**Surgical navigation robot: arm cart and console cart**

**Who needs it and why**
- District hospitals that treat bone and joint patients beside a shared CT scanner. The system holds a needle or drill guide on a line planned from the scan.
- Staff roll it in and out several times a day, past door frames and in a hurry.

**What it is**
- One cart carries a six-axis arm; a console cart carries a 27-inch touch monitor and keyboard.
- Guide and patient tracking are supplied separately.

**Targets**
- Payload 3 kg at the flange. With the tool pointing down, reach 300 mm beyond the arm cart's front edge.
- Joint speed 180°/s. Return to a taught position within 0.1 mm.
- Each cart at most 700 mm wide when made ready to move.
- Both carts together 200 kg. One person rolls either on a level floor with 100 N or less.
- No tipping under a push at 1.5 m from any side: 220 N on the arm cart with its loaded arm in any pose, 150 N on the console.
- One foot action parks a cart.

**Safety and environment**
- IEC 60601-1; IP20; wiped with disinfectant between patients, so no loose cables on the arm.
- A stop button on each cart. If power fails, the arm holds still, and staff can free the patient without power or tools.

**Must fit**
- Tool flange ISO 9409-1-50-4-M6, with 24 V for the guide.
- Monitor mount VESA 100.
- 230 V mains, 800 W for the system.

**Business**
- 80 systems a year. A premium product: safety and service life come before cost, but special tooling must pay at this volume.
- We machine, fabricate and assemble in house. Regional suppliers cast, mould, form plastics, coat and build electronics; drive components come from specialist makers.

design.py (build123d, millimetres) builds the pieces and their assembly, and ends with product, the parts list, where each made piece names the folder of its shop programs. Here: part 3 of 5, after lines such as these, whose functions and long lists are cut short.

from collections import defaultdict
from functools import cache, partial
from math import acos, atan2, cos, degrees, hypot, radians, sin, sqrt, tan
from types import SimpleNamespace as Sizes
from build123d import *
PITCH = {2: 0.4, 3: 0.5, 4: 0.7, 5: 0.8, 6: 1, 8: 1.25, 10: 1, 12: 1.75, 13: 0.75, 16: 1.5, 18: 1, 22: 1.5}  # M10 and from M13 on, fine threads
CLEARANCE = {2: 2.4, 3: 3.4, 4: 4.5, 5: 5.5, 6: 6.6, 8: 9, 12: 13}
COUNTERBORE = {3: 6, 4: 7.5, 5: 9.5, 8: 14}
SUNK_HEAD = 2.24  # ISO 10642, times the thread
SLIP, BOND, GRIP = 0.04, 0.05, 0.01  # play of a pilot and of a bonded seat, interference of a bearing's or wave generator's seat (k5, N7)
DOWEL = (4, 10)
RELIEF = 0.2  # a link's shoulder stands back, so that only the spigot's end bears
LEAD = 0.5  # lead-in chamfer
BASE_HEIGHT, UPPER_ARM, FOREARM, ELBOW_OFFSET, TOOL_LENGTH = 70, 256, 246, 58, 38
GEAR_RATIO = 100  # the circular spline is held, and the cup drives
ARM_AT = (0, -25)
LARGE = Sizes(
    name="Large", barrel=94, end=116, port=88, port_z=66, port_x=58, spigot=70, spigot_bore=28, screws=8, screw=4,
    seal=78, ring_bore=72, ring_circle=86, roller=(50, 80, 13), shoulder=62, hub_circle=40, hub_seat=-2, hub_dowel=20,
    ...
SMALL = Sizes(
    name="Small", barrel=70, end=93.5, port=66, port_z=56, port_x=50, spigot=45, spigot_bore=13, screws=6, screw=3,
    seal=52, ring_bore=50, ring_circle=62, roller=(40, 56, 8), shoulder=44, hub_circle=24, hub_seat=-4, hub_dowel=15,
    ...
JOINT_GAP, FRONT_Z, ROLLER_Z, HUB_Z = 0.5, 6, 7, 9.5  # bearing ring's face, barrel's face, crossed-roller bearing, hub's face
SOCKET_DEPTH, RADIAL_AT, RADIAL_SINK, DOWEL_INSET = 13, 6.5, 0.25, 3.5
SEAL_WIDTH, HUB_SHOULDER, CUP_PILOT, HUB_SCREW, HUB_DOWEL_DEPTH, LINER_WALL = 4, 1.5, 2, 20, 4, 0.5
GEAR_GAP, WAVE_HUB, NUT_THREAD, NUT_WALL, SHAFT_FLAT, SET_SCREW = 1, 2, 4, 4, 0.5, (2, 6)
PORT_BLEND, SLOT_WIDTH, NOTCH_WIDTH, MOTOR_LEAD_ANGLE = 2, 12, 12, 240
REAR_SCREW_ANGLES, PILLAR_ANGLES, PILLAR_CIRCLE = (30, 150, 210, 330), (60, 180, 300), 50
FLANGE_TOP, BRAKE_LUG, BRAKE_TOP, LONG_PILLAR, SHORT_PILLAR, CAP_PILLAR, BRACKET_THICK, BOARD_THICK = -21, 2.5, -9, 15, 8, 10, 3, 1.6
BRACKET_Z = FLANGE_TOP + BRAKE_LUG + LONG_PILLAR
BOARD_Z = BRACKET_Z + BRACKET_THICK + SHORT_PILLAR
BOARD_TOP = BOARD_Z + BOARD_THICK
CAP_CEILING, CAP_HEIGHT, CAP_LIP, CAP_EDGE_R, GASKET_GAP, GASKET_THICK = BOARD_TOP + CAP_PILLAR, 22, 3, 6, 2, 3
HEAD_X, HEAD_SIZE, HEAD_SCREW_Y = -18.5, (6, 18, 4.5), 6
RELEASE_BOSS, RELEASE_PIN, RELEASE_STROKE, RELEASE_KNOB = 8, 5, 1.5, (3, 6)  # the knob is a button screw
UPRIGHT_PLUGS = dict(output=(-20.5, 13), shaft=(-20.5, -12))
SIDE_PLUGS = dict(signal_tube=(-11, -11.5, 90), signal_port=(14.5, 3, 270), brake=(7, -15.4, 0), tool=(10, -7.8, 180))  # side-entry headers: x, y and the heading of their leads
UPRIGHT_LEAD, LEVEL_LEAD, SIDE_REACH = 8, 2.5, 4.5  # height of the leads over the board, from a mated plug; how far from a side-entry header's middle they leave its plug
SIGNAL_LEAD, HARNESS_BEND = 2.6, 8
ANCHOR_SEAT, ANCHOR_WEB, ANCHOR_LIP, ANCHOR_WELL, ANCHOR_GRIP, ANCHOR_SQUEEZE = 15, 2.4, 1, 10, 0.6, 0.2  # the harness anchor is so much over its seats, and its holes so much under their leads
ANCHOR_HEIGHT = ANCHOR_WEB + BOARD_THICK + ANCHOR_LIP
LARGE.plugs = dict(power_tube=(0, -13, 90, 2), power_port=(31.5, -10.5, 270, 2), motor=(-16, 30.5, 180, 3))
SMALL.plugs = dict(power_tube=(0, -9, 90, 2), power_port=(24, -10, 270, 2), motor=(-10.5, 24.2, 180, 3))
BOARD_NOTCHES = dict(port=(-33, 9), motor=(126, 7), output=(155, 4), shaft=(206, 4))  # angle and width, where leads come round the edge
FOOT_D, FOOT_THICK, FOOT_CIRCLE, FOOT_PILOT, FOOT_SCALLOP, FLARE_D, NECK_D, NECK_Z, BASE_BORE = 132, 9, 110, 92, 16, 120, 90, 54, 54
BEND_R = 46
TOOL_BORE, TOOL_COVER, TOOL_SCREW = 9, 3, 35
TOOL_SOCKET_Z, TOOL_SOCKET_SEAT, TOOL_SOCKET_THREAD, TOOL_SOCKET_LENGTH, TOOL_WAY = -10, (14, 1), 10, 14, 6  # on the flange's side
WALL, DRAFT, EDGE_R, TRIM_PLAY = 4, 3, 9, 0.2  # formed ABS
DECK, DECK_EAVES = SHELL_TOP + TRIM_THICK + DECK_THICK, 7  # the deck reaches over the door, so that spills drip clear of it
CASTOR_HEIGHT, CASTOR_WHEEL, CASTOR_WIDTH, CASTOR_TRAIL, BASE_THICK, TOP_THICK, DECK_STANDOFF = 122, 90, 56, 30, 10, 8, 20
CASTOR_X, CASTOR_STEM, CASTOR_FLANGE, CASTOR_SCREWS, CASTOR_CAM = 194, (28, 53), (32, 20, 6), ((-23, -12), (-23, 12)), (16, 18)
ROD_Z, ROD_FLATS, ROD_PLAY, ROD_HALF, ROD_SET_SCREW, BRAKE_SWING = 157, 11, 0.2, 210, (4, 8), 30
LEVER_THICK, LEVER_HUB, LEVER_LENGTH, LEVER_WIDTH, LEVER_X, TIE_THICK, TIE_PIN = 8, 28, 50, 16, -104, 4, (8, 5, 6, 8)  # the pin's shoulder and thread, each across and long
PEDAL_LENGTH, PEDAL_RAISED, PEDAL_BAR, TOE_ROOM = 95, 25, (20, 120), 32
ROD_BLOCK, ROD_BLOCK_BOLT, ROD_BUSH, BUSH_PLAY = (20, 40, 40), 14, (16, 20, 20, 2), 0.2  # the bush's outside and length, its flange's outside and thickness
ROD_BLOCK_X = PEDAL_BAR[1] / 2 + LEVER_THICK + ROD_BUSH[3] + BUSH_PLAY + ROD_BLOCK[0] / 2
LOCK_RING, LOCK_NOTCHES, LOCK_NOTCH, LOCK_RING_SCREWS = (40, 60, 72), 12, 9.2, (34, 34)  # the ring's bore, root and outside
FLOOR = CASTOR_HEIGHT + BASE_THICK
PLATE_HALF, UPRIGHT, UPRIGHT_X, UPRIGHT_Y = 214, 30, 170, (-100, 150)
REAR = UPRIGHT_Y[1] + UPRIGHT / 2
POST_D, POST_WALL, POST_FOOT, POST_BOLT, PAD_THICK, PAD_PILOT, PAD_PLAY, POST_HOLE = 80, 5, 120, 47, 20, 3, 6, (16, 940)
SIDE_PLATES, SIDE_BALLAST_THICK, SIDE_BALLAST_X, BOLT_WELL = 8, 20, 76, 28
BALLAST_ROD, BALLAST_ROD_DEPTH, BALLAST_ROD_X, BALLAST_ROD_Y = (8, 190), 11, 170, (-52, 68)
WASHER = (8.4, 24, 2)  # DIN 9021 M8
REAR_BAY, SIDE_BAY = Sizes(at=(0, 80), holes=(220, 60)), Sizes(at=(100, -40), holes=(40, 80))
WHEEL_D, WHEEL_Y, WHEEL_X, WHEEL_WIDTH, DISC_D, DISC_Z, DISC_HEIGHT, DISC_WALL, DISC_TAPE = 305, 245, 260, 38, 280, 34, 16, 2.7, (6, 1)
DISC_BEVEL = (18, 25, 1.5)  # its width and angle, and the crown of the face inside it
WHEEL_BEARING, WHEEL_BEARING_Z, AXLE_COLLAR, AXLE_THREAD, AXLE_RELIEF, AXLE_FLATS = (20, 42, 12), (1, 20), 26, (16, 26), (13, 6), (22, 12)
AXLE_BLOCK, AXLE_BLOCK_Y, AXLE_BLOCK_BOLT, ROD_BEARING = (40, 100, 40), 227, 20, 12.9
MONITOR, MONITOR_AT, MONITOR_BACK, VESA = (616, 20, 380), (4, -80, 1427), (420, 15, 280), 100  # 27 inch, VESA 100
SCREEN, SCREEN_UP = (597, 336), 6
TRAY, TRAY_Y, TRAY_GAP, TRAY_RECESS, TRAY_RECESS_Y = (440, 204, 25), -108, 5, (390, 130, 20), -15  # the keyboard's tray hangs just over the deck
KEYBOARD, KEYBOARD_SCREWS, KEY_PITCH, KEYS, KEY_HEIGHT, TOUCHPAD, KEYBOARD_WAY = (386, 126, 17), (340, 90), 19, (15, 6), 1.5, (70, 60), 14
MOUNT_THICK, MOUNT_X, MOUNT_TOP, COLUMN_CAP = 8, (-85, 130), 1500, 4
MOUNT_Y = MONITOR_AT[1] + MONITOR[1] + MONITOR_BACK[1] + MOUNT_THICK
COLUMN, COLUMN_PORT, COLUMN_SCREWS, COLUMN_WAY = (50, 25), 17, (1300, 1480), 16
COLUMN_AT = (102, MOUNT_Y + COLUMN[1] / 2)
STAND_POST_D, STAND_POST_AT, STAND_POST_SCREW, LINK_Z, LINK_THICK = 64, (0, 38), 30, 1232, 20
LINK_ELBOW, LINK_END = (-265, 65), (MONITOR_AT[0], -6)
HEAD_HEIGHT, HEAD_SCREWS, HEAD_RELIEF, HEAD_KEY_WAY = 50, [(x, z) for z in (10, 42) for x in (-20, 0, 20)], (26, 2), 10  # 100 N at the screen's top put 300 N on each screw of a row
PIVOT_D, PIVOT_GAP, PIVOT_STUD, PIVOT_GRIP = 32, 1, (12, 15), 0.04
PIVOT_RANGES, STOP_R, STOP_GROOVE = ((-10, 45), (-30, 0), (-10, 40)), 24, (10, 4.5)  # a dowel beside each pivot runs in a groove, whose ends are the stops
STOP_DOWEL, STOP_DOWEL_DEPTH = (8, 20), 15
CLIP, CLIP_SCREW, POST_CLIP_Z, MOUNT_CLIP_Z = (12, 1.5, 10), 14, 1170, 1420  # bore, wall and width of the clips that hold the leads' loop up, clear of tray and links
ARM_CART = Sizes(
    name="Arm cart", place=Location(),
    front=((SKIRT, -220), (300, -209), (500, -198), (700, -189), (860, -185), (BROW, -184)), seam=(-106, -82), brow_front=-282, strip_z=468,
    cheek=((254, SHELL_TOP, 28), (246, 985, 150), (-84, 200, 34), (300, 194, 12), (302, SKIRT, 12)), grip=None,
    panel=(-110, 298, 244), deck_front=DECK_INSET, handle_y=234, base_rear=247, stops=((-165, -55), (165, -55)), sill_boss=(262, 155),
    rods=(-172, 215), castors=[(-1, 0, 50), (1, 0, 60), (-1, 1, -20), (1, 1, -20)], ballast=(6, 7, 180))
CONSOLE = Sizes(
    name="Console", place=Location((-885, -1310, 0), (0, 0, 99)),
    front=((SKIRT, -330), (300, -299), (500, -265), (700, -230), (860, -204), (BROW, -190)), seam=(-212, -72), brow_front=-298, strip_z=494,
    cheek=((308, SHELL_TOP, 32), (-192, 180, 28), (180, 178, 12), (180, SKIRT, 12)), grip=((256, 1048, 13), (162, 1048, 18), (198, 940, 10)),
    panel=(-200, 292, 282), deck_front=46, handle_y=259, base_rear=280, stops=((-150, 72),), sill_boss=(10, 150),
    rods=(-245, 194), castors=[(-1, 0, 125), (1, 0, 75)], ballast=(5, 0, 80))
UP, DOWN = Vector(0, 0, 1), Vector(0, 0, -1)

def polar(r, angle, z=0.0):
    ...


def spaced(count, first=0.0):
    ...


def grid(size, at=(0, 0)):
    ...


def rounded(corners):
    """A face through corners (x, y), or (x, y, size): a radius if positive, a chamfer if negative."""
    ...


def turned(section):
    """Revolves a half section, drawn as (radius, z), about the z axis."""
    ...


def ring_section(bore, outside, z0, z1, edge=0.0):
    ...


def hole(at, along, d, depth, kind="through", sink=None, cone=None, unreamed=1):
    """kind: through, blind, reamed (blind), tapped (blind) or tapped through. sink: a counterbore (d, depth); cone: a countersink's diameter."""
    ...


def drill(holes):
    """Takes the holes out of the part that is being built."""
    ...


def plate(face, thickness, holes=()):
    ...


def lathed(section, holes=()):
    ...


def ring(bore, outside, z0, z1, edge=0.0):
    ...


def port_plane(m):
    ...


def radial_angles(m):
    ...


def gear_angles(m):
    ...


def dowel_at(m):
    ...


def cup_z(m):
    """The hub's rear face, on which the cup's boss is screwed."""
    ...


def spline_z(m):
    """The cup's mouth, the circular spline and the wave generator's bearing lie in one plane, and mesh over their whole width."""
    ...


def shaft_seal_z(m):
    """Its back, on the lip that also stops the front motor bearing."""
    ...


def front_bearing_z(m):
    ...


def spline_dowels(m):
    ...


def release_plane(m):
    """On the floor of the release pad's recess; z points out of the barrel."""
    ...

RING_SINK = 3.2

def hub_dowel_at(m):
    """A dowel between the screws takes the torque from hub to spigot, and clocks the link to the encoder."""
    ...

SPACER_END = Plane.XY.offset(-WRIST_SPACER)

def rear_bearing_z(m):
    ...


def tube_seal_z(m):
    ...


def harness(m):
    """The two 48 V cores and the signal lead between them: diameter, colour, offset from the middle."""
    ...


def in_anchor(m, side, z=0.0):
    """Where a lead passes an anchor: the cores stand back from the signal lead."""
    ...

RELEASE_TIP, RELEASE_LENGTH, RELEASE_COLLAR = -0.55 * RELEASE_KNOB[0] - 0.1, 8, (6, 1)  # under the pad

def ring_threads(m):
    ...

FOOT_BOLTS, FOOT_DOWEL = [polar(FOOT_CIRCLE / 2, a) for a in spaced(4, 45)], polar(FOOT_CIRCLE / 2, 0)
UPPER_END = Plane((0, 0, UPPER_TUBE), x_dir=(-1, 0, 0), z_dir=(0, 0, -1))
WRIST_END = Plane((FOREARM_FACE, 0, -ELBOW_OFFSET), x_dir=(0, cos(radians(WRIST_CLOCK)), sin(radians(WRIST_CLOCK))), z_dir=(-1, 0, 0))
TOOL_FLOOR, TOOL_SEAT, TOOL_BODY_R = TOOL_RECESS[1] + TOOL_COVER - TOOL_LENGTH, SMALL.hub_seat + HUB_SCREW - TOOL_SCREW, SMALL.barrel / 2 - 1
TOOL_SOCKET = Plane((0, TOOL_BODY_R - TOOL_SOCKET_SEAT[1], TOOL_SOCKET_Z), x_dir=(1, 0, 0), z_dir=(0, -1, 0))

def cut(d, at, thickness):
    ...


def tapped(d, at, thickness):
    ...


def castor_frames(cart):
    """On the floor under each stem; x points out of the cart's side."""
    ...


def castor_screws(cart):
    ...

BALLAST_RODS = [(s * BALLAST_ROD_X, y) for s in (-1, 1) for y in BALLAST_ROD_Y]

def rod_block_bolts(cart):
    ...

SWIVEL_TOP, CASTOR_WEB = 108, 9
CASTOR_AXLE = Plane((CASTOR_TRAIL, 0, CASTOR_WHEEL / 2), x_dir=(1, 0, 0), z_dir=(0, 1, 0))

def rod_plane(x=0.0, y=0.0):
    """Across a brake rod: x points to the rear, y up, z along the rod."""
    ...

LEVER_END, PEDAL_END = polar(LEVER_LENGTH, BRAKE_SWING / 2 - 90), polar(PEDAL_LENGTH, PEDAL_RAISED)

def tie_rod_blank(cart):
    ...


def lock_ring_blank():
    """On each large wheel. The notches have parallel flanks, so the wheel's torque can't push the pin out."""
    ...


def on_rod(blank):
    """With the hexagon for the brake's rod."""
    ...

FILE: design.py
def rod_block_holes():
    return ([cut(CLEARANCE[6], (0, s * ROD_BLOCK_BOLT), ROD_BLOCK[2]) for s in (-1, 1)]
            + [hole((ROD_BLOCK[0] / 2, 0, ROD_Z - FLOOR), (-1, 0, 0), ROD_BUSH[0] + BUSH_PLAY, ROD_BLOCK[0])])


def make_rod_block():
    with BuildSketch() as face:
        Rectangle(*ROD_BLOCK[:2])
    return plate(face.face(), ROD_BLOCK[2], rod_block_holes())


def make_rod_bush():
    """Turns with the rod; its flange is caught between the pedal arm and the block."""
    d, length, flange, thick = ROD_BUSH
    return on_rod(lathed(rounded([(0, 0), (flange / 2, 0), (flange / 2, thick), (d / 2, thick), (d / 2, length, -LEAD), (0, length)])))


def make_tie_rod(cart):
    return plate(*tie_rod_blank(cart))


def make_lock_ring():
    return plate(*lock_ring_blank())


def pedal_bar_holes():
    return [hole((0, 0, z), way, 8, 15, "tapped") for z, way in ((0, UP), (PEDAL_BAR[1], DOWN))]


def make_pedal_bar():
    return lathed(ring_section(0, PEDAL_BAR[0], 0, PEDAL_BAR[1]), pedal_bar_holes())


def make_shoulder_screw():
    """The shoulder stands on z = 0, the thread points down."""
    d, length, thread, thread_length = TIE_PIN
    with BuildPart() as part:
        turned(rounded([(0, -thread_length), (thread / 2, -thread_length, -LEAD), (thread / 2, 0), (d / 2, 0), (d / 2, length), (6.5, length), (6.5, length + 5.5, -LEAD), (0, length + 5.5)]))
        with BuildSketch(Plane.XY.offset(length + 5.5)):
            RegularPolygon(2, 6, major_radius=False)
        extrude(amount=-3, mode=Mode.SUBTRACT)
    return part.part


# A large wheel lies along z, its inner face at z = 0.
def make_wheel():
    (seat, width), (first, second), rim = (WHEEL_BEARING[1] / 2 - GRIP, WHEEL_BEARING[2]), WHEEL_BEARING_Z, DISC_D / 2 + 1
    return lathed(rounded([(seat, first, -LEAD), (30, first), (32, 14), (rim - 12, 14), (rim - 10, first), (rim, first), (rim, DISC_Z), (rim - 10, DISC_Z), (rim - 12, 20), (32, 20),
                           (30, second + width), (seat, second + width, -LEAD), (seat, second), (seat - 3, second), (seat - 3, first + width), (seat, first + width)]),
                  [hole((*p, first), UP, 4, 10) for p in grid(LOCK_RING_SCREWS)])


def make_tyre():
    return lathed(rounded([(DISC_D / 2 + 1, 0), (WHEEL_D / 2, 0, 8), (WHEEL_D / 2, WHEEL_WIDTH, 8), (DISC_D / 2 + 1, WHEEL_WIDTH)]))

def disc_section(inset, below=0.0):
    """A shallow dome inside a wide bevel, on a short drafted rim."""
    (width, angle, crown), slope = DISC_BEVEL, tan(radians(DRAFT))
    top = DISC_HEIGHT - crown
    rim = top - width * tan(radians(angle)) - inset * tan(radians(45 - angle / 2))
    return rounded([(0, -below), (DISC_D / 2 - inset + below * slope, -below), (DISC_D / 2 - inset - rim * slope, rim, 4 - inset),
                    (DISC_D / 2 - width - inset * tan(radians(angle / 2)), top - inset, 6 - inset), (60, DISC_HEIGHT - inset, 900), (0, DISC_HEIGHT - inset)])


def make_wheel_disc():
    with BuildPart() as part:
        turned(disc_section(0))
        revolve(Plane.XZ * disc_section(DISC_WALL, 1), Axis.Z, mode=Mode.SUBTRACT)
    return part.part


def make_disc_tape():
    """Lets the disc grow apart from the wheel, and is peeled to reach the axle's screw."""
    return ring(DISC_D - 2 * DISC_TAPE[0], DISC_D, 0, DISC_TAPE[1])


AXLE_SHOULDER, AXLE_END = PLATE_HALF - WHEEL_X, WHEEL_BEARING_Z[1] + WHEEL_BEARING[2]


def axle_section():
    (thread, length), journal, root = AXLE_THREAD, (WHEEL_BEARING[0] + GRIP) / 2, AXLE_RELIEF[0] / 2
    return rounded([(0, AXLE_SHOULDER - length), (thread / 2, AXLE_SHOULDER - length, -1.5), (thread / 2, AXLE_SHOULDER - AXLE_RELIEF[1]), (root, AXLE_SHOULDER - AXLE_RELIEF[1]), (root, AXLE_SHOULDER),
                    (AXLE_COLLAR / 2, AXLE_SHOULDER, -LEAD), (AXLE_COLLAR / 2, WHEEL_BEARING_Z[0], -LEAD), (journal, WHEEL_BEARING_Z[0]), (journal, AXLE_END, -LEAD), (0, AXLE_END)])


def axle_holes():
    return [hole((0, 0, AXLE_END), DOWN, 8, 17, "tapped")]


def make_stub_axle():
    with BuildPart() as part:
        turned(axle_section())
        drill(axle_holes())
        with Locations([(s * (AXLE_FLATS[0] / 2 + 5), 0, WHEEL_BEARING_Z[0]) for s in (-1, 1)]):
            Box(10, AXLE_COLLAR, AXLE_FLATS[1], align=(Align.CENTER, Align.CENTER, Align.MAX), mode=Mode.SUBTRACT)
    return part.part


def axle_block_holes():
    """Two bolts, the stub axle's thread, and the bearing of the brake's rear rod."""
    across = lambda y, z, *more: hole((AXLE_BLOCK[0] / 2, y - AXLE_BLOCK_Y, z - FLOOR), (-1, 0, 0), *more)
    return ([cut(CLEARANCE[8], (0, WHEEL_Y - AXLE_BLOCK_Y + s * AXLE_BLOCK_BOLT), AXLE_BLOCK[2]) for s in (-1, 1)]
            + [across(WHEEL_Y, WHEEL_D / 2, AXLE_THREAD[0], AXLE_BLOCK[0], "tapped through"), across(CONSOLE.rods[1], ROD_Z, ROD_BEARING, AXLE_BLOCK[0])])


def make_axle_block():
    with BuildSketch() as face:
        Rectangle(*AXLE_BLOCK[:2])
    return plate(face.face(), AXLE_BLOCK[2], axle_block_holes())


# ================================================================ console: monitor and stand
def make_monitor():
    """Its screen faces -y; the origin is the middle of its front."""
    with BuildPart() as part:
        with BuildSketch(Plane.XZ):
            RectangleRounded(MONITOR[0], MONITOR[2], 10)
        extrude(amount=-MONITOR[1])
        fillet(part.faces().sort_by(Axis.Y)[-1].edges(), 8)
        with BuildSketch(Plane.XZ.offset(-MONITOR[1])):
            RectangleRounded(MONITOR_BACK[0], MONITOR_BACK[2], 30)
        extrude(amount=-MONITOR_BACK[1])
        with BuildSketch(Plane.XZ):
            with Locations((0, SCREEN_UP)):
                Rectangle(*SCREEN)
        extrude(amount=-1.5, mode=Mode.SUBTRACT)
        drill([hole((x, MONITOR[1] + MONITOR_BACK[1], z), (0, -1, 0), 4, 10) for x, z in grid((VESA, VESA))])
    return part.part


TRAY_CORNER_R, TRAY_EDGE_R, RECESS_R, COLUMN_SINK = 24, 5, 16, 15
COLUMN_ON_TRAY, TRAY_Z = (COLUMN_AT[0], COLUMN_AT[1] - TRAY_Y), DECK + TRAY_GAP
COLUMN_Z, KEYBOARD_Z = TRAY_Z + TRAY[2], TRAY_Z + TRAY[2] - TRAY_RECESS[2]


def tray_face():
    with BuildSketch(mode=Mode.PRIVATE) as face:
        RectangleRounded(*TRAY[:2], TRAY_CORNER_R)
    return face.face()


def tray_recess():
    with BuildSketch(mode=Mode.PRIVATE) as face:
        with Locations((0, TRAY_RECESS_Y)):
            RectangleRounded(*TRAY_RECESS[:2], RECESS_R)
    return face.face()


def tray_holes():
    """The keyboard's screws, the column's, and the way of the keyboard's lead from the recess up into the column."""
    x, y = COLUMN_ON_TRAY
    return ([hole((*p, 0), UP, CLEARANCE[4], TRAY[2] - TRAY_RECESS[2]) for p in grid(KEYBOARD_SCREWS, (0, TRAY_RECESS_Y))]
            + [hole((x + s * COLUMN_PORT, y, 0), UP, CLEARANCE[5], TRAY[2], sink=(COUNTERBORE[5], COLUMN_SINK)) for s in (-1, 1)]
            + [hole((x, y, 0), UP, COLUMN_WAY, TRAY[2]), hole((x, TRAY[1] / 2, TRAY[2] / 2), (0, -1, 0), KEYBOARD_WAY, TRAY[1] / 2 - TRAY_RECESS_Y - TRAY_RECESS[1] / 2)])


def make_keyboard_tray():
    with BuildPart() as part:
        extrude(tray_face(), TRAY[2])
        fillet(part.faces().sort_by(Axis.Z)[-1].edges(), TRAY_EDGE_R)
        extrude(Pos(0, 0, TRAY[2]) * tray_recess(), TRAY_RECESS[2], dir=DOWN, mode=Mode.SUBTRACT)
        drill(tray_holes())
    return part.part


def make_keyboard():
    """Sealed, with flat keys and a touchpad at their right."""
    left = KEY_PITCH / 2 - KEYBOARD[0] / 2
    with BuildPart() as part:
        with BuildSketch():
            RectangleRounded(*KEYBOARD[:2], RECESS_R - 2)
        extrude(amount=KEYBOARD[2])
        with BuildSketch(Plane.XY.offset(KEYBOARD[2])):
            with Locations((left + KEYS[0] * KEY_PITCH / 2, 0)):
                with GridLocations(KEY_PITCH, KEY_PITCH, *KEYS):
                    Rectangle(KEY_PITCH - 3, KEY_PITCH - 3)
            with Locations((-left - TOUCHPAD[0] / 2, 0)):
                RectangleRounded(*TOUCHPAD, 4)
        extrude(amount=KEY_HEIGHT)
        drill([hole((*p, 0), UP, 4, 9) for p in grid(KEYBOARD_SCREWS)])
    return part.part


def column_face():
    with BuildSketch(mode=Mode.PRIVATE) as face:
        RectangleRounded(*COLUMN, 3)
        RectangleRounded(22, COLUMN[1] - 8, 2, mode=Mode.SUBTRACT)
        with GridLocations(2 * COLUMN_PORT, 1, 2, 1):
            Circle((5 - PITCH[5]) / 2, mode=Mode.SUBTRACT)
    return face.face()


def column_holes():
    return ([hole((s * COLUMN_PORT, 0, z), way, 5, 13, "tapped through") for z, way in ((0, UP), (MOUNT_TOP - COLUMN_Z, DOWN)) for s in (-1, 1)]
            + [hole((COLUMN_PORT, -COLUMN[1] / 2, z - COLUMN_Z), (0, 1, 0), 4, 9.2, "tapped") for z in COLUMN_SCREWS])


def make_stand_column():
    return plate(column_face(), MOUNT_TOP - COLUMN_Z, column_holes())


def column_cap_holes():
    return [cut(POST_HOLE[0], (0, 0), COLUMN_CAP)] + [cut(CLEARANCE[5], (s * COLUMN_PORT, 0), COLUMN_CAP) for s in (-1, 1)]


def column_cap_face():
    with BuildSketch(mode=Mode.PRIVATE) as face:
        RectangleRounded(*COLUMN, 3)
    return face.face()


def make_column_cap():
    """Takes the grommet through which the keyboard's lead comes out"""
    return plate(column_cap_face(), COLUMN_CAP, column_cap_holes())


STAND_POST_LENGTH = LINK_Z - PIVOT_GAP - DECK
POST_CLIP, MOUNT_CLIP = Vector(STAND_POST_AT[0], STAND_POST_AT[1] + STAND_POST_D / 2, POST_CLIP_Z), Vector(LINK_END[0] + CLIP_SCREW, MOUNT_Y, MOUNT_CLIP_Z)
CLIP_EYE = Vector(-CLIP_SCREW, CLIP[0] / 2 + CLIP[1])
PIVOTS = [Vector(*p, LINK_Z + k * (LINK_THICK + PIVOT_GAP)) for k, p in enumerate((STAND_POST_AT, LINK_ELBOW, LINK_END))]  # each under the piece that it carries


def make_cable_clip():
    """Its tab lies on y = 0, its screw at the origin."""
    bore, wall, width = CLIP
    with BuildPart() as part:
        with BuildSketch():
            add(rounded([(-CLIP_SCREW, 0), (width / 2, 0), (width / 2, wall), (-CLIP_SCREW, wall)]))
            with Locations(CLIP_EYE):
                Circle(bore / 2 + wall)
                Circle(bore / 2, mode=Mode.SUBTRACT)
        extrude(amount=width / 2, both=True)
        drill([hole((0, 0, 0), (0, 1, 0), CLEARANCE[4], wall)])
    return part.part


def stand_post_section():
    return ring_section(0, STAND_POST_D, 0, STAND_POST_LENGTH, LEAD)


def link_run(k):
    """From one pivot to the next, seen from above."""
    return Vector(*tuple(PIVOTS[k + 1] - PIVOTS[k])[:2])


def link_angle(k):
    """Of the piece on pivot k; post and head stand square."""
    return degrees(atan2(link_run(k).Y, link_run(k).X)) if k in (0, 1) else 0


def stop_dowel_at(k):
    """In the frame of the piece on pivot k, as it is drawn."""
    return polar(STOP_R, 180 + sum(PIVOT_RANGES[k]) / 2)


def stop_dowel_hole(k, pivot):
    """In the piece under pivot k."""
    return hole(Vector(pivot) + stop_dowel_at(k).rotate(Axis.Z, link_angle(k) - link_angle(k - 1)), DOWN, STOP_DOWEL[0], STOP_DOWEL_DEPTH, "reamed")


def stop_groove_span(k):
    """The angle between the centres of the groove's round ends."""
    return PIVOT_RANGES[k][1] - PIVOT_RANGES[k][0] - degrees((STOP_GROOVE[0] - STOP_DOWEL[0]) / STOP_R)


def stand_post_holes():
    top = (0, 0, STAND_POST_LENGTH)
    return ([hole((*p, 0), UP, 5, 14, "tapped") for p in grid((STAND_POST_SCREW, STAND_POST_SCREW))] + [hole(top, DOWN, PIVOT_STUD[0], PIVOT_STUD[1] + 3, "tapped"), stop_dowel_hole(0, top)]
            + [hole((0, STAND_POST_D / 2, POST_CLIP_Z - DECK), (0, -1, 0), 4, 8, "tapped")])


def make_stand_post():
    return lathed(stand_post_section(), stand_post_holes())


def link_blank(k):
    """Outline and holes of the piece on pivot k. A link takes the next pivot's stud at its other end, the head has a flat face for the mount."""
    half = STAND_POST_D / 2
    if k == 2:
        face = MOUNT_Y - LINK_END[1]
        return rounded([(-half, face, 2), (half, face, 2), (half, half, half), (-half, half, half)]), [hole((x, face, z), (0, 1, 0), 4, 9.2, "tapped") for x, z in HEAD_SCREWS]
    length = link_run(k).length
    with BuildSketch(mode=Mode.PRIVATE) as outline:
        SlotCenterPoint((length / 2, 0), (length, 0), STAND_POST_D)
    return outline.face(), [tapped(PIVOT_STUD[0], (length, 0), LINK_THICK), stop_dowel_hole(k + 1, (length, 0, LINK_THICK))]


def link_height(k):
    return HEAD_HEIGHT if k == 2 else LINK_THICK


def head_key_way():
    floor = LINK_THICK + HEAD_RELIEF[1]
    return hole((0, 0, floor), UP, HEAD_KEY_WAY, HEAD_HEIGHT - floor)


def make_link(k):
    """The pivot's sleeve is pressed in from below, at the origin; in the head, up to a shoulder."""
    (outline, holes), span = link_blank(k), stop_groove_span(k)
    with BuildPart() as part:
        extrude(outline, link_height(k), dir=UP)
        drill([hole((0, 0, 0), UP, PIVOT_D, LINK_THICK, cone=PIVOT_D + 2 * LEAD), *holes])
        if k == 2:
            drill([hole((0, 0, LINK_THICK), UP, *HEAD_RELIEF), head_key_way()])
        with BuildSketch():
            SlotArc(Edge.make_three_point_arc(*(polar(STOP_R, 180 + s * span / 2) for s in (-1, 0, 1))), STOP_GROOVE[0])
        extrude(amount=STOP_GROOVE[1], mode=Mode.SUBTRACT)
    return part.part


def make_pivot_spindle():
    """A friction pivot's fixed part, with a socket for the key that screws it in."""
    (d, length), top = PIVOT_STUD, LINK_THICK
    with BuildPart() as part:
        turned(rounded([(0, -PIVOT_GAP - length), (d / 2, -PIVOT_GAP - length, -1), (d / 2, -PIVOT_GAP), (PIVOT_D / 2 - 1, -PIVOT_GAP), (PIVOT_D / 2 - 1, 0), (9, 0), (9, top - 3), (12, top - 3), (12, top, -LEAD), (0, top)]))
        with BuildSketch(Plane.XY.offset(top)):
            RegularPolygon(4, 6, major_radius=False)
        extrude(amount=-8, mode=Mode.SUBTRACT)
    return part.part


def make_pivot_sleeve():
    outside, top = (PIVOT_D + PIVOT_GRIP) / 2, LINK_THICK
    return lathed(rounded([(9.02, 0), (outside, 0), (outside, top, -LEAD), (12.2, top), (12.2, top - 3), (9.02, top - 3)]))


MOUNT_SCREWS = [(LINK_END[0] + x, PIVOTS[2].Z + z) for x, z in HEAD_SCREWS] + [(COLUMN_AT[0] + COLUMN_PORT, z) for z in COLUMN_SCREWS]
VESA_SCREWS = grid((VESA, VESA), MONITOR_AT[::2])


def mount_holes():
    return ([hole((*p, MOUNT_THICK), DOWN, CLEARANCE[4], MOUNT_THICK, cone=SUNK_HEAD * 4) for p in MOUNT_SCREWS] + [cut(CLEARANCE[4], p, MOUNT_THICK) for p in VESA_SCREWS]
            + [tapped(4, (MOUNT_CLIP.X, MOUNT_CLIP.Z), MOUNT_THICK)])


def mount_face():
    """Seen from the front: x is the cart's x, y its height."""
    (left, right), low = MOUNT_X, PIVOTS[2].Z + 1
    return rounded([(left, low, 6), (right, low, 6), (right, MOUNT_TOP, 6), (left, MOUNT_TOP, 6)])


def make_monitor_mount():
    return plate(mount_face(), MOUNT_THICK, mount_holes())


# ================================================================ layout: where each copy sits, what it moves with, and when it goes in
places, bodies = defaultdict(list), defaultdict(list, frame=[])
joins, joints, stops, loops, couples, drives, cables, bends = [], [], [], [], [], [], [], []
SCREW_NAMES = {"ISO4762": "Cap screw", "ISO7380": "Button screw", "ISO10642": "Countersunk screw", "ISO4026": "Set screw"}
X, Y = Vector(1, 0, 0), Vector(0, 1, 0)


def put(piece, body, *locations):
    names = [f"{piece}-{len(places[piece]) + k + 1}" for k in range(len(locations))]
    places[piece] += locations
    bodies[body] += names
    return names


def copies(piece, shape):
    return [place * shape for place in places[piece]]


def point(frame, *p):
    return [round(v, 3) for v in (frame * Pos(Vector(*p))).position]


def heading(frame, way):
    return [round(v, 6) for v in (frame * Pos(Vector(way).normalized())).position - frame.position]


def step(names, frame=None, way=None, travel=0):
    return [{"put": names, **({"from": heading(frame, way), "travel": travel} if frame else {})}]


def aside(name, steps, frame=None, way=None, travel=0):
    return [{"group": name, "steps": steps}, *step(["@" + name], frame, way, travel)]


def join(kind, first, *others):
    joins.extend([first[0], name, kind] for names in others for name in names)


def along(names, frame, *moves):
    return [{"put": names, "path": [[v * move.length for v in heading(frame, move)] for move in moves]}]


def screws(standard, d, length, body, frame, spots, way, travel=None, reached=(), lock=""):
    """Screws whose heads bear at the spots, their shanks pointing along way. reached: the further moves out of a casing."""
    names = put(f"{SCREW_NAMES[standard]} M{d}x{length}{lock}", body, *(frame * Plane(Vector(p), z_dir=-Vector(way)).location for p in spots))
    travel = travel or length + 15
    return along(names, frame, Vector(way) * -travel, *reached) if reached else step(names, frame, -Vector(way), travel)


locked = partial(screws, lock=", thread lock")  # the compound also seals the threads that lead out of the gear's room


def nuts(d, frames):
    return step(put(f"Lock nut M{d}", "frame", *frames), frames[0], UP, 25)


def level(spots, z):
    return [(p[0], p[1], z) for p in spots]


def hinge(name, on, moves, frame, **more):
    joints.append({"name": name, "type": "hinge", "on": on, "moves": moves, "at": point(frame, 0, 0, 0), "axis": heading(frame, UP), **more})


def plunger(name, on, frame, stroke, pin, guide):
    """The sprung pin of a bought unit, which is pushed in against z."""
    joints.append({"name": name, "type": "slide", "on": on, "moves": name, "at": point(frame, 0, 0, 0), "axis": heading(frame, DOWN), "range": [0, stroke], "holds_by": pin + guide})
    stops.extend({"joint": name, "at": end, "between": pin + guide} for end in (0, stroke))


def way_through(body, frame, corners, radius):
    """Points and headings along straight runs with round bends."""
    corners = [Vector(c) for c in corners]
    runs = [(b - a).normalized() for a, b in zip(corners, corners[1:])]
    marks = [(corners[0], runs[0])]
    for corner, before, after in zip(corners[1:], runs, runs[1:]):
        reach = radius * tan(radians(before.get_angle(after)) / 2)
        marks += [(corner - before * reach, before), (corner + after * reach, after)]
    marks.append((corners[-1], runs[-1]))
    return [[body, point(frame, p), heading(frame, way)] for k, (p, way) in enumerate(marks) if k == 0 or (p - marks[k - 1][0]).length > 0.5]


def backward(through):
    return [[body, p, [-v for v in way]] for body, p, way in through[::-1]]


def cable(d, finish, through):
    cables.append({"d": d, "finish": finish + " plastic", "through": through})


# ---------------------------------------------------------------- the arm's joints
def on_board(m, place, height):
    """A place on the drive board, so far over its plug side, in the joint's frame."""
    return Vector(place[0], -place[1], m.end + BOARD_TOP + height)


def in_notch(m, name, side=0.0):
    """Where a lead passes the board's edge, so far to one side in its notch."""
    angle, width = BOARD_NOTCHES[name]
    return tuple(polar(m.board / 2 - width / 4, angle) + polar(side, angle + 90))[:2]


def at_plug(m, name, side=0.0):
    """Where a core leaves a level plug, and its place in the row."""
    x, y, way, _ = m.plugs[name]
    return tuple(Vector(x, y) + polar(side, way + 90))[:2]


def before_plug(name, run=0.0):
    """Where a lead leaves a side-entry plug, or so much further on."""
    x, y, way = SIDE_PLUGS[name]
    return tuple(Vector(x, y) + polar(SIDE_REACH + run, way))[:2]


def over_the_edge(m, notch, plug, height):
    """From under the board's edge, through a notch, to a plug."""
    return [on_board(m, notch, -7), on_board(m, notch, height), on_board(m, plug, height)]


def leads_in(j):
    """The size of the harness in a joint's tube. The wrist's thinner one begins at the board of J3."""
    return SMALL if j is J3 else j.size


def joint_module(j):
    """One joint: the steps on the bench, and those that close it on the arm. The pillars go in with thread lock; all cap screws are of class 12.9.

    Only stator, magnets and release pad are bonded. With two set screws and the shaft nut undone, it comes apart again."""
    m, at, out, shell, turns, rotor = j.size, j.housing, j.output, j.housing_body, j.output_body, f"{j.name} rotor"
    own = lambda piece, body, frame=at: put(f"{m.name} {piece}", body, frame)
    high = lambda z, frame=at: frame * Pos(0, 0, z)
    turned_over = lambda z, frame=at: high(z, frame) * Rot(180, 0, 0)
    circle = lambda d, angles, z: [polar(d / 2, a, z) for a in angles]
    rear, front = (at, UP, m.end + 20), (at, DOWN, m.end + 20)
    bearing = lambda z: (put(f"Bearing {m.bearing} inner", rotor, high(z)), put(f"Bearing {m.bearing} outer", shell, high(z)))
    pillars = lambda piece, z: step(put(piece, shell, *(at * Pos(p) * Rot(0, 0, a) for p, a in zip(circle(PILLAR_CIRCLE, PILLAR_ANGLES, m.end + z), PILLAR_ANGLES))), at, UP, 50)
    set_screw = lambda body, ring, shaft: locked("ISO4026", *SET_SCREW, body, at, [(shaft + SET_SCREW[1], 0, ring_threads(m)[ring].at.Z)], -X, 45)

    # The motor's inner part is built aside, where each bearing is pressed on by its inner ring; it then slides into the housing.
    housing, stator, shaft, magnets, flange = own("housing", shell), own("stator", shell), own("motor shaft", rotor), own("rotor", rotor), own("rear flange", shell)
    (inner_1, outer_1), (inner_2, outer_2) = bearing(front_bearing_z(m)), bearing(rear_bearing_z(m))
    washer, brake, disc, motor_ring = own("wave washer", shell, high(rear_bearing_z(m) + m.ball[2])), own("brake", shell), own("brake disc", rotor), own("motor encoder ring", rotor)
    shaft_seal, collar, wave = own("shaft seal", shell, turned_over(shaft_seal_z(m))), own("shaft collar", rotor), own("wave generator", rotor)
    nut, tube_seal = own("shaft nut", rotor), own("tube seal", rotor, turned_over(tube_seal_z(m)))
    window, release = at * release_plane(m).location, f"{j.name} hand release"
    release_pin, pad = own("brake release plunger", release, high(RELEASE_TIP, window)), put("Release pad", shell, window)
    spline_pins = put("Dowel", shell, *(at * Pos(p + DOWN * DOWEL[1] / 2) for p in spline_dowels(m)))
    motor = step(housing) + step(stator, *rear) + step(spline_pins, *front) + step(shaft_seal, *front)
    motor += aside(f"{j.name} shaft", step(shaft) + step(inner_1 + outer_1, at, DOWN, 50) + step(collar, at, DOWN, 40) + step(magnets, at, UP, 60) + step(inner_2 + outer_2, at, UP, 50)
                   + step(washer, at, UP, 40) + step(flange, at, UP, 40) + step(brake + disc + release_pin, at, UP, 40) + pillars("Long pillar", FLANGE_TOP + BRAKE_LUG)
                   + step(motor_ring, at, UP, 40) + set_screw(rotor, "motor", m.shaft_end / 2 - SHAFT_FLAT), *rear)
    motor += locked("ISO4762", 3, 12, shell, at, circle(m.rear_circle, REAR_SCREW_ANGLES, m.end + FLANGE_TOP), DOWN, 50)
    motor += locked("ISO7380", *RELEASE_KNOB, release, window, [(0, 0, RELEASE_TIP)], DOWN) + step(pad, window, UP, 10)
    motor += step(wave, *front) + aside(f"{j.name} shaft nut", step(nut) + step(tube_seal, at, DOWN, 10), *front)  # with thread lock
    join("press", shaft, inner_1, inner_2, collar, wave)
    join("press", housing, shaft_seal, spline_pins)
    join("press", nut, tube_seal)
    join("glue", housing, stator, pad)
    join("glue", shaft, magnets)
    plunger(release, shell, high(RELEASE_TIP, window), RELEASE_STROKE, release_pin, brake)
    bends.append(pad + bodies[release][-1:])

    # Cup and circular spline are meshed in plain sight, the hub standing on the bench. The motor is lowered onto them with its brake lifted, and its shaft turned as the wave generator enters.
    hub, flexspline, tube = (own(piece, turns, out) for piece in ("output hub", "flexspline", "cable tube"))
    roller_inner, roller_outer, sleeve, spline = own("crossed roller bearing inner", turns, out), own("crossed roller bearing outer", shell), own("gear sleeve", shell), own("circular spline", shell)
    pin = put("Dowel", turns, out * Pos(hub_dowel_at(m) + UP * (HUB_DOWEL_DEPTH - DOWEL[1])))
    steps = step(hub) + step(roller_inner + roller_outer, at, DOWN, 30) + step(pin, at, DOWN, 15) + step(flexspline, at, UP, 20)
    steps += locked("ISO4762", *m.cup_screw, turns, out, circle(m.cup_circle, radial_angles(m), cup_z(m) + m.cup[2]), DOWN, 45)
    steps += aside(f"{j.name} circular spline", step(sleeve) + step(spline, at, UP, 20) + locked("ISO4762", 3, m.spline_screw, shell, at, circle(m.spline_circle, gear_angles(m), spline_z(m)[1]), DOWN), at, UP, 50)
    steps += aside(f"{j.name} motor", motor, at, UP, 70)
    bearing_ring, seal = own("bearing ring", shell), own("output seal", shell, high(JOINT_GAP))
    steps += step(bearing_ring, *front) + locked("ISO4762", 3, 8, shell, at, circle(m.ring_circle, spaced(m.screws), JOINT_GAP + RING_SINK), UP) + step(seal, *front)
    steps += step(tube, *rear)  # it passes its seal from the back, and is pressed home while the hub is supported
    spigot = put({"J5": "Long spigot", "J6": "Tool flange"}.get(j.name, f"{m.name} spigot"), turns, out)
    anchor = f"{leads_in(j).name} harness anchor"
    near_anchor, far_anchor = put(anchor, shell, high(m.end + BOARD_Z)), put(anchor, turns, output_anchor(j))
    hub_screws = lambda length, seat: locked("ISO4762", m.screw, length, turns, out, circle(m.hub_circle, spaced(m.screws), seat), UP, 60)
    if j is J6:
        cover = put("Flange cover", turns, high(TOOL_FLOOR - TOOL_COVER, out))
        steps += aside("tool flange", step(spigot) + step(put("Tool socket", turns, out * TOOL_SOCKET.location), out, Y, 30) + step(far_anchor, out, UP, 15), *front)
        steps += hub_screws(TOOL_SCREW, TOOL_SEAT) + step(cover, out, DOWN, 20)
        join("press", spigot, cover)
    else:
        steps += step(spigot, *front) + hub_screws(HUB_SCREW, m.hub_seat) + dowel(m, spigot, turns, port_of(J6) if j is J5 else out) + step(far_anchor, out, DOWN, 15)
    join("press", hub, roller_inner, pin, tube)
    join("press", bearing_ring, seal)
    join("press", spigot, far_anchor)

    under, over = m.end + BRACKET_Z, m.end + BRACKET_Z + BRACKET_THICK
    bracket, bush, liner = put("Encoder bracket", shell, high(under)), own("tube bush", shell, high(under)), own("liner bush", turns, out)
    steps += aside(f"{j.name} scanners", step(bracket) + step(bush, at, UP, 10) + step(put("Motor encoder head", shell, turned_over(under)), at, DOWN, 10) + step(put("Output encoder head", shell, high(over)), at, UP, 10)
                   + screws("ISO4762", 2, 12, shell, at, [(HEAD_X, s * HEAD_SCREW_Y, over + HEAD_SIZE[2]) for s in (-1, 1)], DOWN), *rear)
    steps += pillars("Short pillar", BRACKET_Z + BRACKET_THICK) + step(own("output encoder ring", turns), *rear) + set_screw(turns, "output", m.tube / 2)
    board = own("drive board", shell, turned_over(m.end + BOARD_TOP))
    closing = step(liner, *rear) + aside(f"{j.name} board", step(board) + step(near_anchor, at, DOWN, 10), at, UP, 40) + pillars("Cap pillar", BOARD_TOP)
    closing += step(own("cap gasket", shell, high(m.end + (GASKET_GAP - GASKET_THICK) / 2)), at, UP, 30) + step(own("cap", shell, high(m.end)), at, UP, 30)
    closing += locked("ISO10642", 3, 8, shell, at, circle(PILLAR_CIRCLE, PILLAR_ANGLES, m.end + CAP_HEIGHT), DOWN)
    join("press", bracket, bush)
    join("press", tube, liner)
    join("press", board, near_anchor)

    hinge(j.name, j.on, j.moves, at, range=list(j.range))  # the controller also keeps the arm clear of its cart and of itself
    hinge(rotor, shell, rotor, at)
    ratio, driven = (-GEAR_RATIO, flexspline) if shell == j.on else (GEAR_RATIO, spline)
    couples.append({"follows": rotor, "drive": j.name, "ratio": ratio, "between": wave + driven, "unit": True})
    drives.append({"joint": j.name, "by": stator + magnets, "rated": j.torque[0], "peak": j.torque[1], "speed": 180, "brake": True})

    lay = lambda d, colour, *corners: cable(d, colour, way_through(shell, at, corners, 3 * d))
    for side in (-m.phase, 0, m.phase):
        lead = polar(m.stator[1] / 2 - 1.2, MOTOR_LEAD_ANGLE) - polar(side, MOTOR_LEAD_ANGLE + 90)
        lay(m.phase, "black", lead + UP * (m.motor_z + m.stator[2]), lead + UP * (m.end - 12), *over_the_edge(m, in_notch(m, "motor", side), at_plug(m, "motor", -side), LEVEL_LEAD))
    coil = polar(m.brake / 2 - 2, 25)
    lay(1, "yellow", coil + UP * (m.end + BRAKE_TOP), coil + UP * (m.end - 5), *over_the_edge(m, in_notch(m, "port", -1), before_plug("brake"), LEVEL_LEAD))
    for name, side, z in (("output", -1, over + HEAD_SIZE[2] / 2), ("shaft", 1, under - HEAD_SIZE[2] / 2)):
        x, y = in_notch(m, name)
        lay(0.9, "grey", (HEAD_X, side * HEAD_SIZE[1] / 2, z), (x, -y, z), *over_the_edge(m, (x, y), UPRIGHT_PLUGS[name], UPRIGHT_LEAD)[1:])
    return Sizes(bench=steps, closing=closing, housing=housing, spigot=spigot)


def dowel(m, holder, body, frame):
    pin = put("Dowel", body, frame * Pos(dowel_at(m) + DOWN * DOWEL[1] / 2))
    join("press", holder, pin)
    return step(pin, frame, DOWN, 12)


def radial_screws(m, body, frame, outside):
    return [s for a in radial_angles(m) for s in locked("ISO10642", m.screw, 16, body, frame, [polar(outside / 2 - RADIAL_SINK, a, -RADIAL_AT)], -polar(1, a), 22)]


def port_of(j):
    return j.housing * port_plane(j.size).location


def output_anchor(j):
    """The anchor that turns with a joint's output: in the spigot's end, or between hub and tool flange."""
    if j is J6:
        return j.output * Pos(0, 0, HUB_Z - ANCHOR_HEIGHT + ANCHOR_WEB)
    return (port_of(J6) if j is J5 else j.output) * Pos(0, 0, RELIEF + ANCHOR_HEIGHT - ANCHOR_WEB - SOCKET_DEPTH) * Rot(180, 0, 0)


def on_port(frame, m):
    """The housing whose port sits on the spigot at frame."""
    return frame * port_plane(m).location.inverse()


def axis(name, size, on, moves, housing, output, rides, span, torque):
    """rides: the housing turns with the moving link, and the output stands."""
    return Sizes(name=name, size=size, on=on, moves=moves, housing=housing, output=output, housing_body=moves if rides else on, output_body=on if rides else moves, range=span, torque=torque)


QUARTER, HALF_TURN, FULL_SPAN, WRIST_TORQUE = Rot(0, 0, 90), Rot(0, 0, 180), (-175, 175), (8, 28)
ARM_FOOT = Pos(*ARM_AT, DECK)
BASE_SOCKET = ARM_FOOT * Pos(0, 0, BASE_HEIGHT)
J1 = axis("J1", LARGE, "frame", "shoulder", BASE_SOCKET * QUARTER, BASE_SOCKET, True, FULL_SPAN, (40, 80))
J2 = axis("J2", LARGE, "shoulder", "upper arm", port_of(J1) * QUARTER, port_of(J1), True, FULL_SPAN, (60, 100))  # 0.9 N m x 100 at 70% gives 63; the gear's limit for a lasting load is 64
ELBOW = on_port(port_of(J2) * UPPER_END.location, LARGE)
J3 = axis("J3", LARGE, "upper arm", "forearm", ELBOW, ELBOW * QUARTER * HALF_TURN, False, (90 - 150, 90 + 150), (40, 80))
FOREARM_AT = J3.output * HALF_TURN
WRIST = on_port(FOREARM_AT * WRIST_END.location, SMALL)
J4 = axis("J4", SMALL, "forearm", "wrist 1", WRIST, WRIST * HALF_TURN, False, FULL_SPAN, WRIST_TORQUE)
J5 = axis("J5", SMALL, "wrist 1", "wrist 2", on_port(J4.output, SMALL), on_port(J4.output, SMALL) * QUARTER, False, FULL_SPAN, WRIST_TORQUE)
HAND = on_port(J5.output * SPACER_END.location, SMALL)
J6 = axis("J6", SMALL, "wrist 2", "flange", HAND, HAND, False, FULL_SPAN, WRIST_TORQUE)
AXES = J1, J2, J3, J4, J5, J6

# The harness is made and tested beforehand. Each length is laid through its port on the bench, and its plugs go one after the other through the next tube before spigot and socket meet.
# A length twists only between its two anchors, where it has 3 of slack for the 0.4 that a joint's range takes up.


def through_tube(j, side):
    """From the plug on the drive board in a slack loop or bow to the board's anchor, then down the cable tube and through the output's anchor."""
    m, leads, across, radius = j.size, leads_in(j), -side if j is J4 else side, 3 * j.size.core if side else HARNESS_BEND
    crest, loop = radius - BOARD_THICK, 2 * HARNESS_BEND
    if side:
        slope = acos(1 - (crest - LEVEL_LEAD) / (2 * radius))
        apex = radius * tan(radians(45) + slope / 2) - BOARD_THICK
        way = [(at_plug(m, "power_tube", -across), LEVEL_LEAD), ((across, leads.core - (apex - LEVEL_LEAD) / tan(slope)), LEVEL_LEAD), ((across, leads.core), apex)]
    else:
        start = [before_plug("tool"), (-loop, 1 - radius)] if j is J6 else [before_plug("signal_tube"), before_plug("signal_tube", 3), (-loop, radius - 3)]
        way = [(p, LEVEL_LEAD) for p in (*start, (-loop, loop))] + [((0, loop), crest), ((0, 0), crest)]
    corners = [on_board(m, *p) for p in way] + [in_anchor(leads, across, m.end + BOARD_Z - ANCHOR_WEB)]
    return way_through(j.housing_body, j.housing, corners, radius) + [[j.output_body, point(output_anchor(j), in_anchor(leads, side, -ANCHOR_WEB)), heading(j.output, DOWN)]]


def through_port(j, side):
    """From the end of the spigot in the port, along the slot, past motor and brake, and round the board's edge to the plug."""
    m, x, z = j.size, j.size.slot_floor + 2, j.size.port_z - in_anchor(j.size, side).Y
    notch = in_notch(m, "port", -side)
    if side:
        end = over_the_edge(m, notch, at_plug(m, "power_port", -side), LEVEL_LEAD)
    else:
        end = [on_board(m, notch, -7), on_board(m, notch, 6.5), *(on_board(m, before_plug("signal_port", run), LEVEL_LEAD) for run in (4.5, 0))]
    corners = [(x + HARNESS_BEND, side, z), (x, side, z), (x, side, m.end + FLANGE_TOP + 4), *end]
    return way_through(j.housing_body, j.housing, corners, 3 * m.core if side else HARNESS_BEND)


def arm():
    """Joined from the base out."""
    modules = {j.name: joint_module(j) for j in AXES}
    module = lambda j, frame, way: aside(f"{j.name} joint", modules[j.name].bench, frame, way, 30)
    base = put("Arm base", "frame", ARM_FOOT)
    steps = step(base, ARM_FOOT, UP, 40) + locked("ISO4762", 6, 20, "frame", ARM_FOOT, [p + UP * FOOT_THICK for p in FOOT_BOLTS], DOWN, 90)
    steps += module(J1, J1.output, UP) + radial_screws(LARGE, "frame", J1.output, NECK_D)
    steps += module(J2, J2.output, UP) + radial_screws(LARGE, "shoulder", J2.output, LARGE.port)
    tube = put("Upper arm", "upper arm", port_of(J2))
    steps += aside("upper arm tube", step(tube) + dowel(LARGE, tube, "upper arm", port_of(J2)) + dowel(LARGE, tube, "upper arm", port_of(J3)), port_of(J2), UP, 30)
    steps += radial_screws(LARGE, "upper arm", port_of(J2), LARGE.port) + module(J3, port_of(J3), DOWN) + radial_screws(LARGE, "upper arm", port_of(J3), LARGE.port)
    forearm = put("Forearm", "forearm", FOREARM_AT)
    steps += aside("forearm casting", step(forearm) + dowel(SMALL, forearm, "forearm", port_of(J4)), J3.output, DOWN, 30) + radial_screws(LARGE, "forearm", J3.output, LARGE.port)
    for j in (J4, J5, J6):
        steps += module(j, port_of(j), DOWN) + radial_screws(SMALL, j.housing_body, port_of(j), SMALL.port)
    j1, j2, j3, j4, j5, j6 = modules.values()
    for socket, spigot in ((base, j1.spigot), (j1.housing, j2.spigot), (j2.housing, tube), (j3.housing, tube), (forearm, j3.spigot), (j4.housing, forearm), (j5.housing, j4.spigot), (j6.housing, j5.spigot)):
        join("press", socket, spigot)
    for d, colour, side in harness(LARGE):
        for through in (through_tube(J1, side) + [["frame", point(ARM_FOOT, side, 0, PAD_PILOT + 14), [0, 0, -1]]], through_tube(J2, side) + through_port(J1, side),
                        backward(through_port(J2, side)) + through_port(J3, -side)):
            cable(d, colour, through)
    for d, colour, side in harness(SMALL):
        bend = [["forearm", point(J3.output, side, -in_anchor(SMALL, side).Y, BEND_R - ELBOW_OFFSET), heading(J3.output, DOWN)], ["forearm", point(FOREARM_AT, BEND_R, side, -ELBOW_OFFSET), heading(FOREARM_AT, X)]]
        for through in (through_tube(J3, side) + bend + through_port(J4, side), through_tube(J4, side) + through_port(J5, side), through_tube(J5, side) + through_port(J6, side)):
            cable(d, colour, through)
    to_socket = [(0, 0, 0), (0, 0, TOOL_SOCKET_Z), TOOL_SOCKET.origin + TOOL_SOCKET.z_dir * TOOL_SOCKET_LENGTH]
    cable(SIGNAL_LEAD, "grey", through_tube(J6, 0) + way_through("flange", J6.output, to_socket, HARNESS_BEND))
    return steps + [s for j in AXES for s in modules[j.name].closing]


# ---------------------------------------------------------------- the carts
RIGHT_SIDE, LEFT_SIDE = Plane.YZ.location, Rot(0, 0, 180) * Plane.YZ.location
BEHIND = Y * 450  # out through the open rear
REAR_FACE = Plane.XZ.location  # x across, y up, z toward the front
CASES = {"Supply 48 V": ((250, 100, 60), REAR_BAY), "Supply 24 V": ((70, 120, 115), SIDE_BAY), "Safety relay": ((70, 120, 115), SIDE_BAY), "Release battery": ((70, 120, 115), SIDE_BAY),
         "Arm controller": ((280, 100, 150), REAR_BAY), "Backup battery": ((280, 100, 150), REAR_BAY), "Planning computer": ((280, 100, 150), REAR_BAY)}
LANE, CASE_REAR, BAY_REAR, CART_BEND = REAR - 15, REAR_BAY.at[1] + 50, SIDE_BAY.at[1] + 60, 19.5  # cables rise in a lane between the shelves and the door


def rod_body(cart, rod):
    return f"{cart.name.lower()} {('front rod', 'pedal')[rod]}"


def rod_screws(body, frames, side=1, thickness=LEVER_THICK):
    """A set screw in the hub of each lever."""
    return [s for frame in frames for s in locked("ISO4026", *ROD_SET_SCREW, body, frame, [(0, side * (ROD_FLATS / 2 + ROD_SET_SCREW[1]), thickness / 2)], Y * -side, 14)]


def running_gear(cart):
    """The castors, and the brake that locks them all with one tread; a toe under the bar frees it."""
    at, steps, detents = cart.place, [], {}
    across = lambda x, rod: at * rod_plane(x, cart.rods[rod]).location
    for (side, rod, swivel), seat in zip(cart.castors, castor_frames(cart)):
        frame, name = at * Pos(seat.position) * Rot(0, 0, swivel), f"castor {len(places['Castor stem']) + 1}"
        axle = frame * CASTOR_AXLE.location
        stem, cam = put("Castor stem", "frame", at * seat), put("Castor cam", rod_body(cart, rod), across(side * CASTOR_X, rod))
        fork, wheels = put("Castor body", name, frame), put("Castor wheels", name + " wheels", axle)
        caps = put("Castor cap", name + " wheels", *(axle * Rot(turn, 0, 0) * Pos(0, 0, CASTOR_WIDTH / 2 - 3) for turn in (0, 180))) if cart is ARM_CART else []
        steps += step(stem + cam + fork + wheels + caps, at, DOWN, 70)
        detents[rod] = {"holds_by": cam + stem}  # the cam clicks into both of its places
        hinge(name, "frame", name, frame * Pos(0, 0, SWIVEL_TOP), holds_by=fork + stem)
        hinge(name + " wheels", name, name + " wheels", axle, holds_by=wheels + fork)
    steps += locked("ISO4762", 6, 16, "frame", at, level(castor_screws(cart), FLOOR), DOWN, 60)

    front, pedal, tie = rod_body(cart, 0), rod_body(cart, 1), f"{cart.name.lower()} tie rod"
    half, arms = PEDAL_BAR[1] / 2, [across(x, 1) for x in (-PEDAL_BAR[1] / 2 - LEVER_THICK, PEDAL_BAR[1] / 2)]
    tread, heels = step(put("Pedal bar", pedal, across(-half, 1) * Pos(PEDAL_END))), put("Pedal arm", pedal, *arms)
    for side, heel in zip((-1, 1), heels):
        tread += step([heel], at, X * side, 20) + screws("ISO4762", 8, 20, pedal, across(side * (half + LEVER_THICK), 1), [PEDAL_END], UP * -side)
        block, bush = put("Rod block", "frame", at * Pos(side * ROD_BLOCK_X, cart.rods[1], FLOOR)), put("Rod bush", pedal, across(side * (half + LEVER_THICK), 1) * Rot(90 - side * 90, 0, 0))
        steps += step(block, at, UP, 40) + step(bush, at, X * -side, 30)
    steps += locked("ISO4762", 6, 50, "frame", at, level(rod_block_bolts(cart), FLOOR + ROD_BLOCK[2]), DOWN) + aside(pedal, tread, at, UP, 60)
    for rod, body in enumerate((front, pedal)):
        lever = put("Brake lever", body, across(LEVER_X, rod))
        steps += step(lever, at, -LEVER_END.X * Y - LEVER_END.Y * UP, 80) + step(put("Wheel brake rod" if rod not in detents else "Brake rod", body, across(0, rod)), at, X, 520)
        steps += rod_screws(body, [across(LEVER_X, rod)] + arms * rod)
    pins = [across(LEVER_X + LEVER_THICK, rod) * Pos(LEVER_END) for rod in (0, 1)]
    steps += step(put(f"{cart.name} tie rod", tie, pins[0] * Pos(0, 0, (TIE_PIN[1] - TIE_THICK) / 2)), at, DOWN, 40)
    steps += step(put("Shoulder screw, thread lock", front, pins[0]) + put("Shoulder screw, thread lock", pedal, pins[1]), at, X, 30)
    hinge(pedal, "frame", pedal, across(0, 1), range=[-BRAKE_SWING, 0], **detents.get(1, detents[0]))
    hinge(front, "frame", front, across(0, 0), **detents[0])
    hinge(tie, pedal, tie, pins[1])
    loops.append({"between": [tie, front], "at": point(pins[0], 0, 0, 0), "axis": heading(at, X)})
    stops.extend({"joint": pedal, "at": end, "between": [first, f"{cart.name} base plate-1"]} for end, first in ((-BRAKE_SWING, heels[0]), (0, lever[0])))
    return steps


def side_stacks(at, seat):
    """The rods go into the top wide plate with thread lock, and guide the side plates down."""
    d, length = BALLAST_ROD
    steps = step(put("Ballast rod, thread lock", "frame", *(at * Pos(p) for p in level(BALLAST_RODS, seat - BALLAST_ROD_DEPTH + length))), at, UP, 30)
    for _ in range(SIDE_PLATES):
        steps += step(put("Side ballast", "frame", at * Pos(0, 0, seat), at * Pos(0, 0, seat + SIDE_BALLAST_THICK) * Rot(0, 180, 0)), at, UP, length + 20)
        seat += SIDE_BALLAST_THICK
    steps += step(put("Washer M8", "frame", *(at * Pos(p) for p in level(BALLAST_RODS, seat))), at, UP, 30)
    return steps + nuts(d, [at * Pos(p) for p in level(BALLAST_RODS, seat + WASHER[2])])
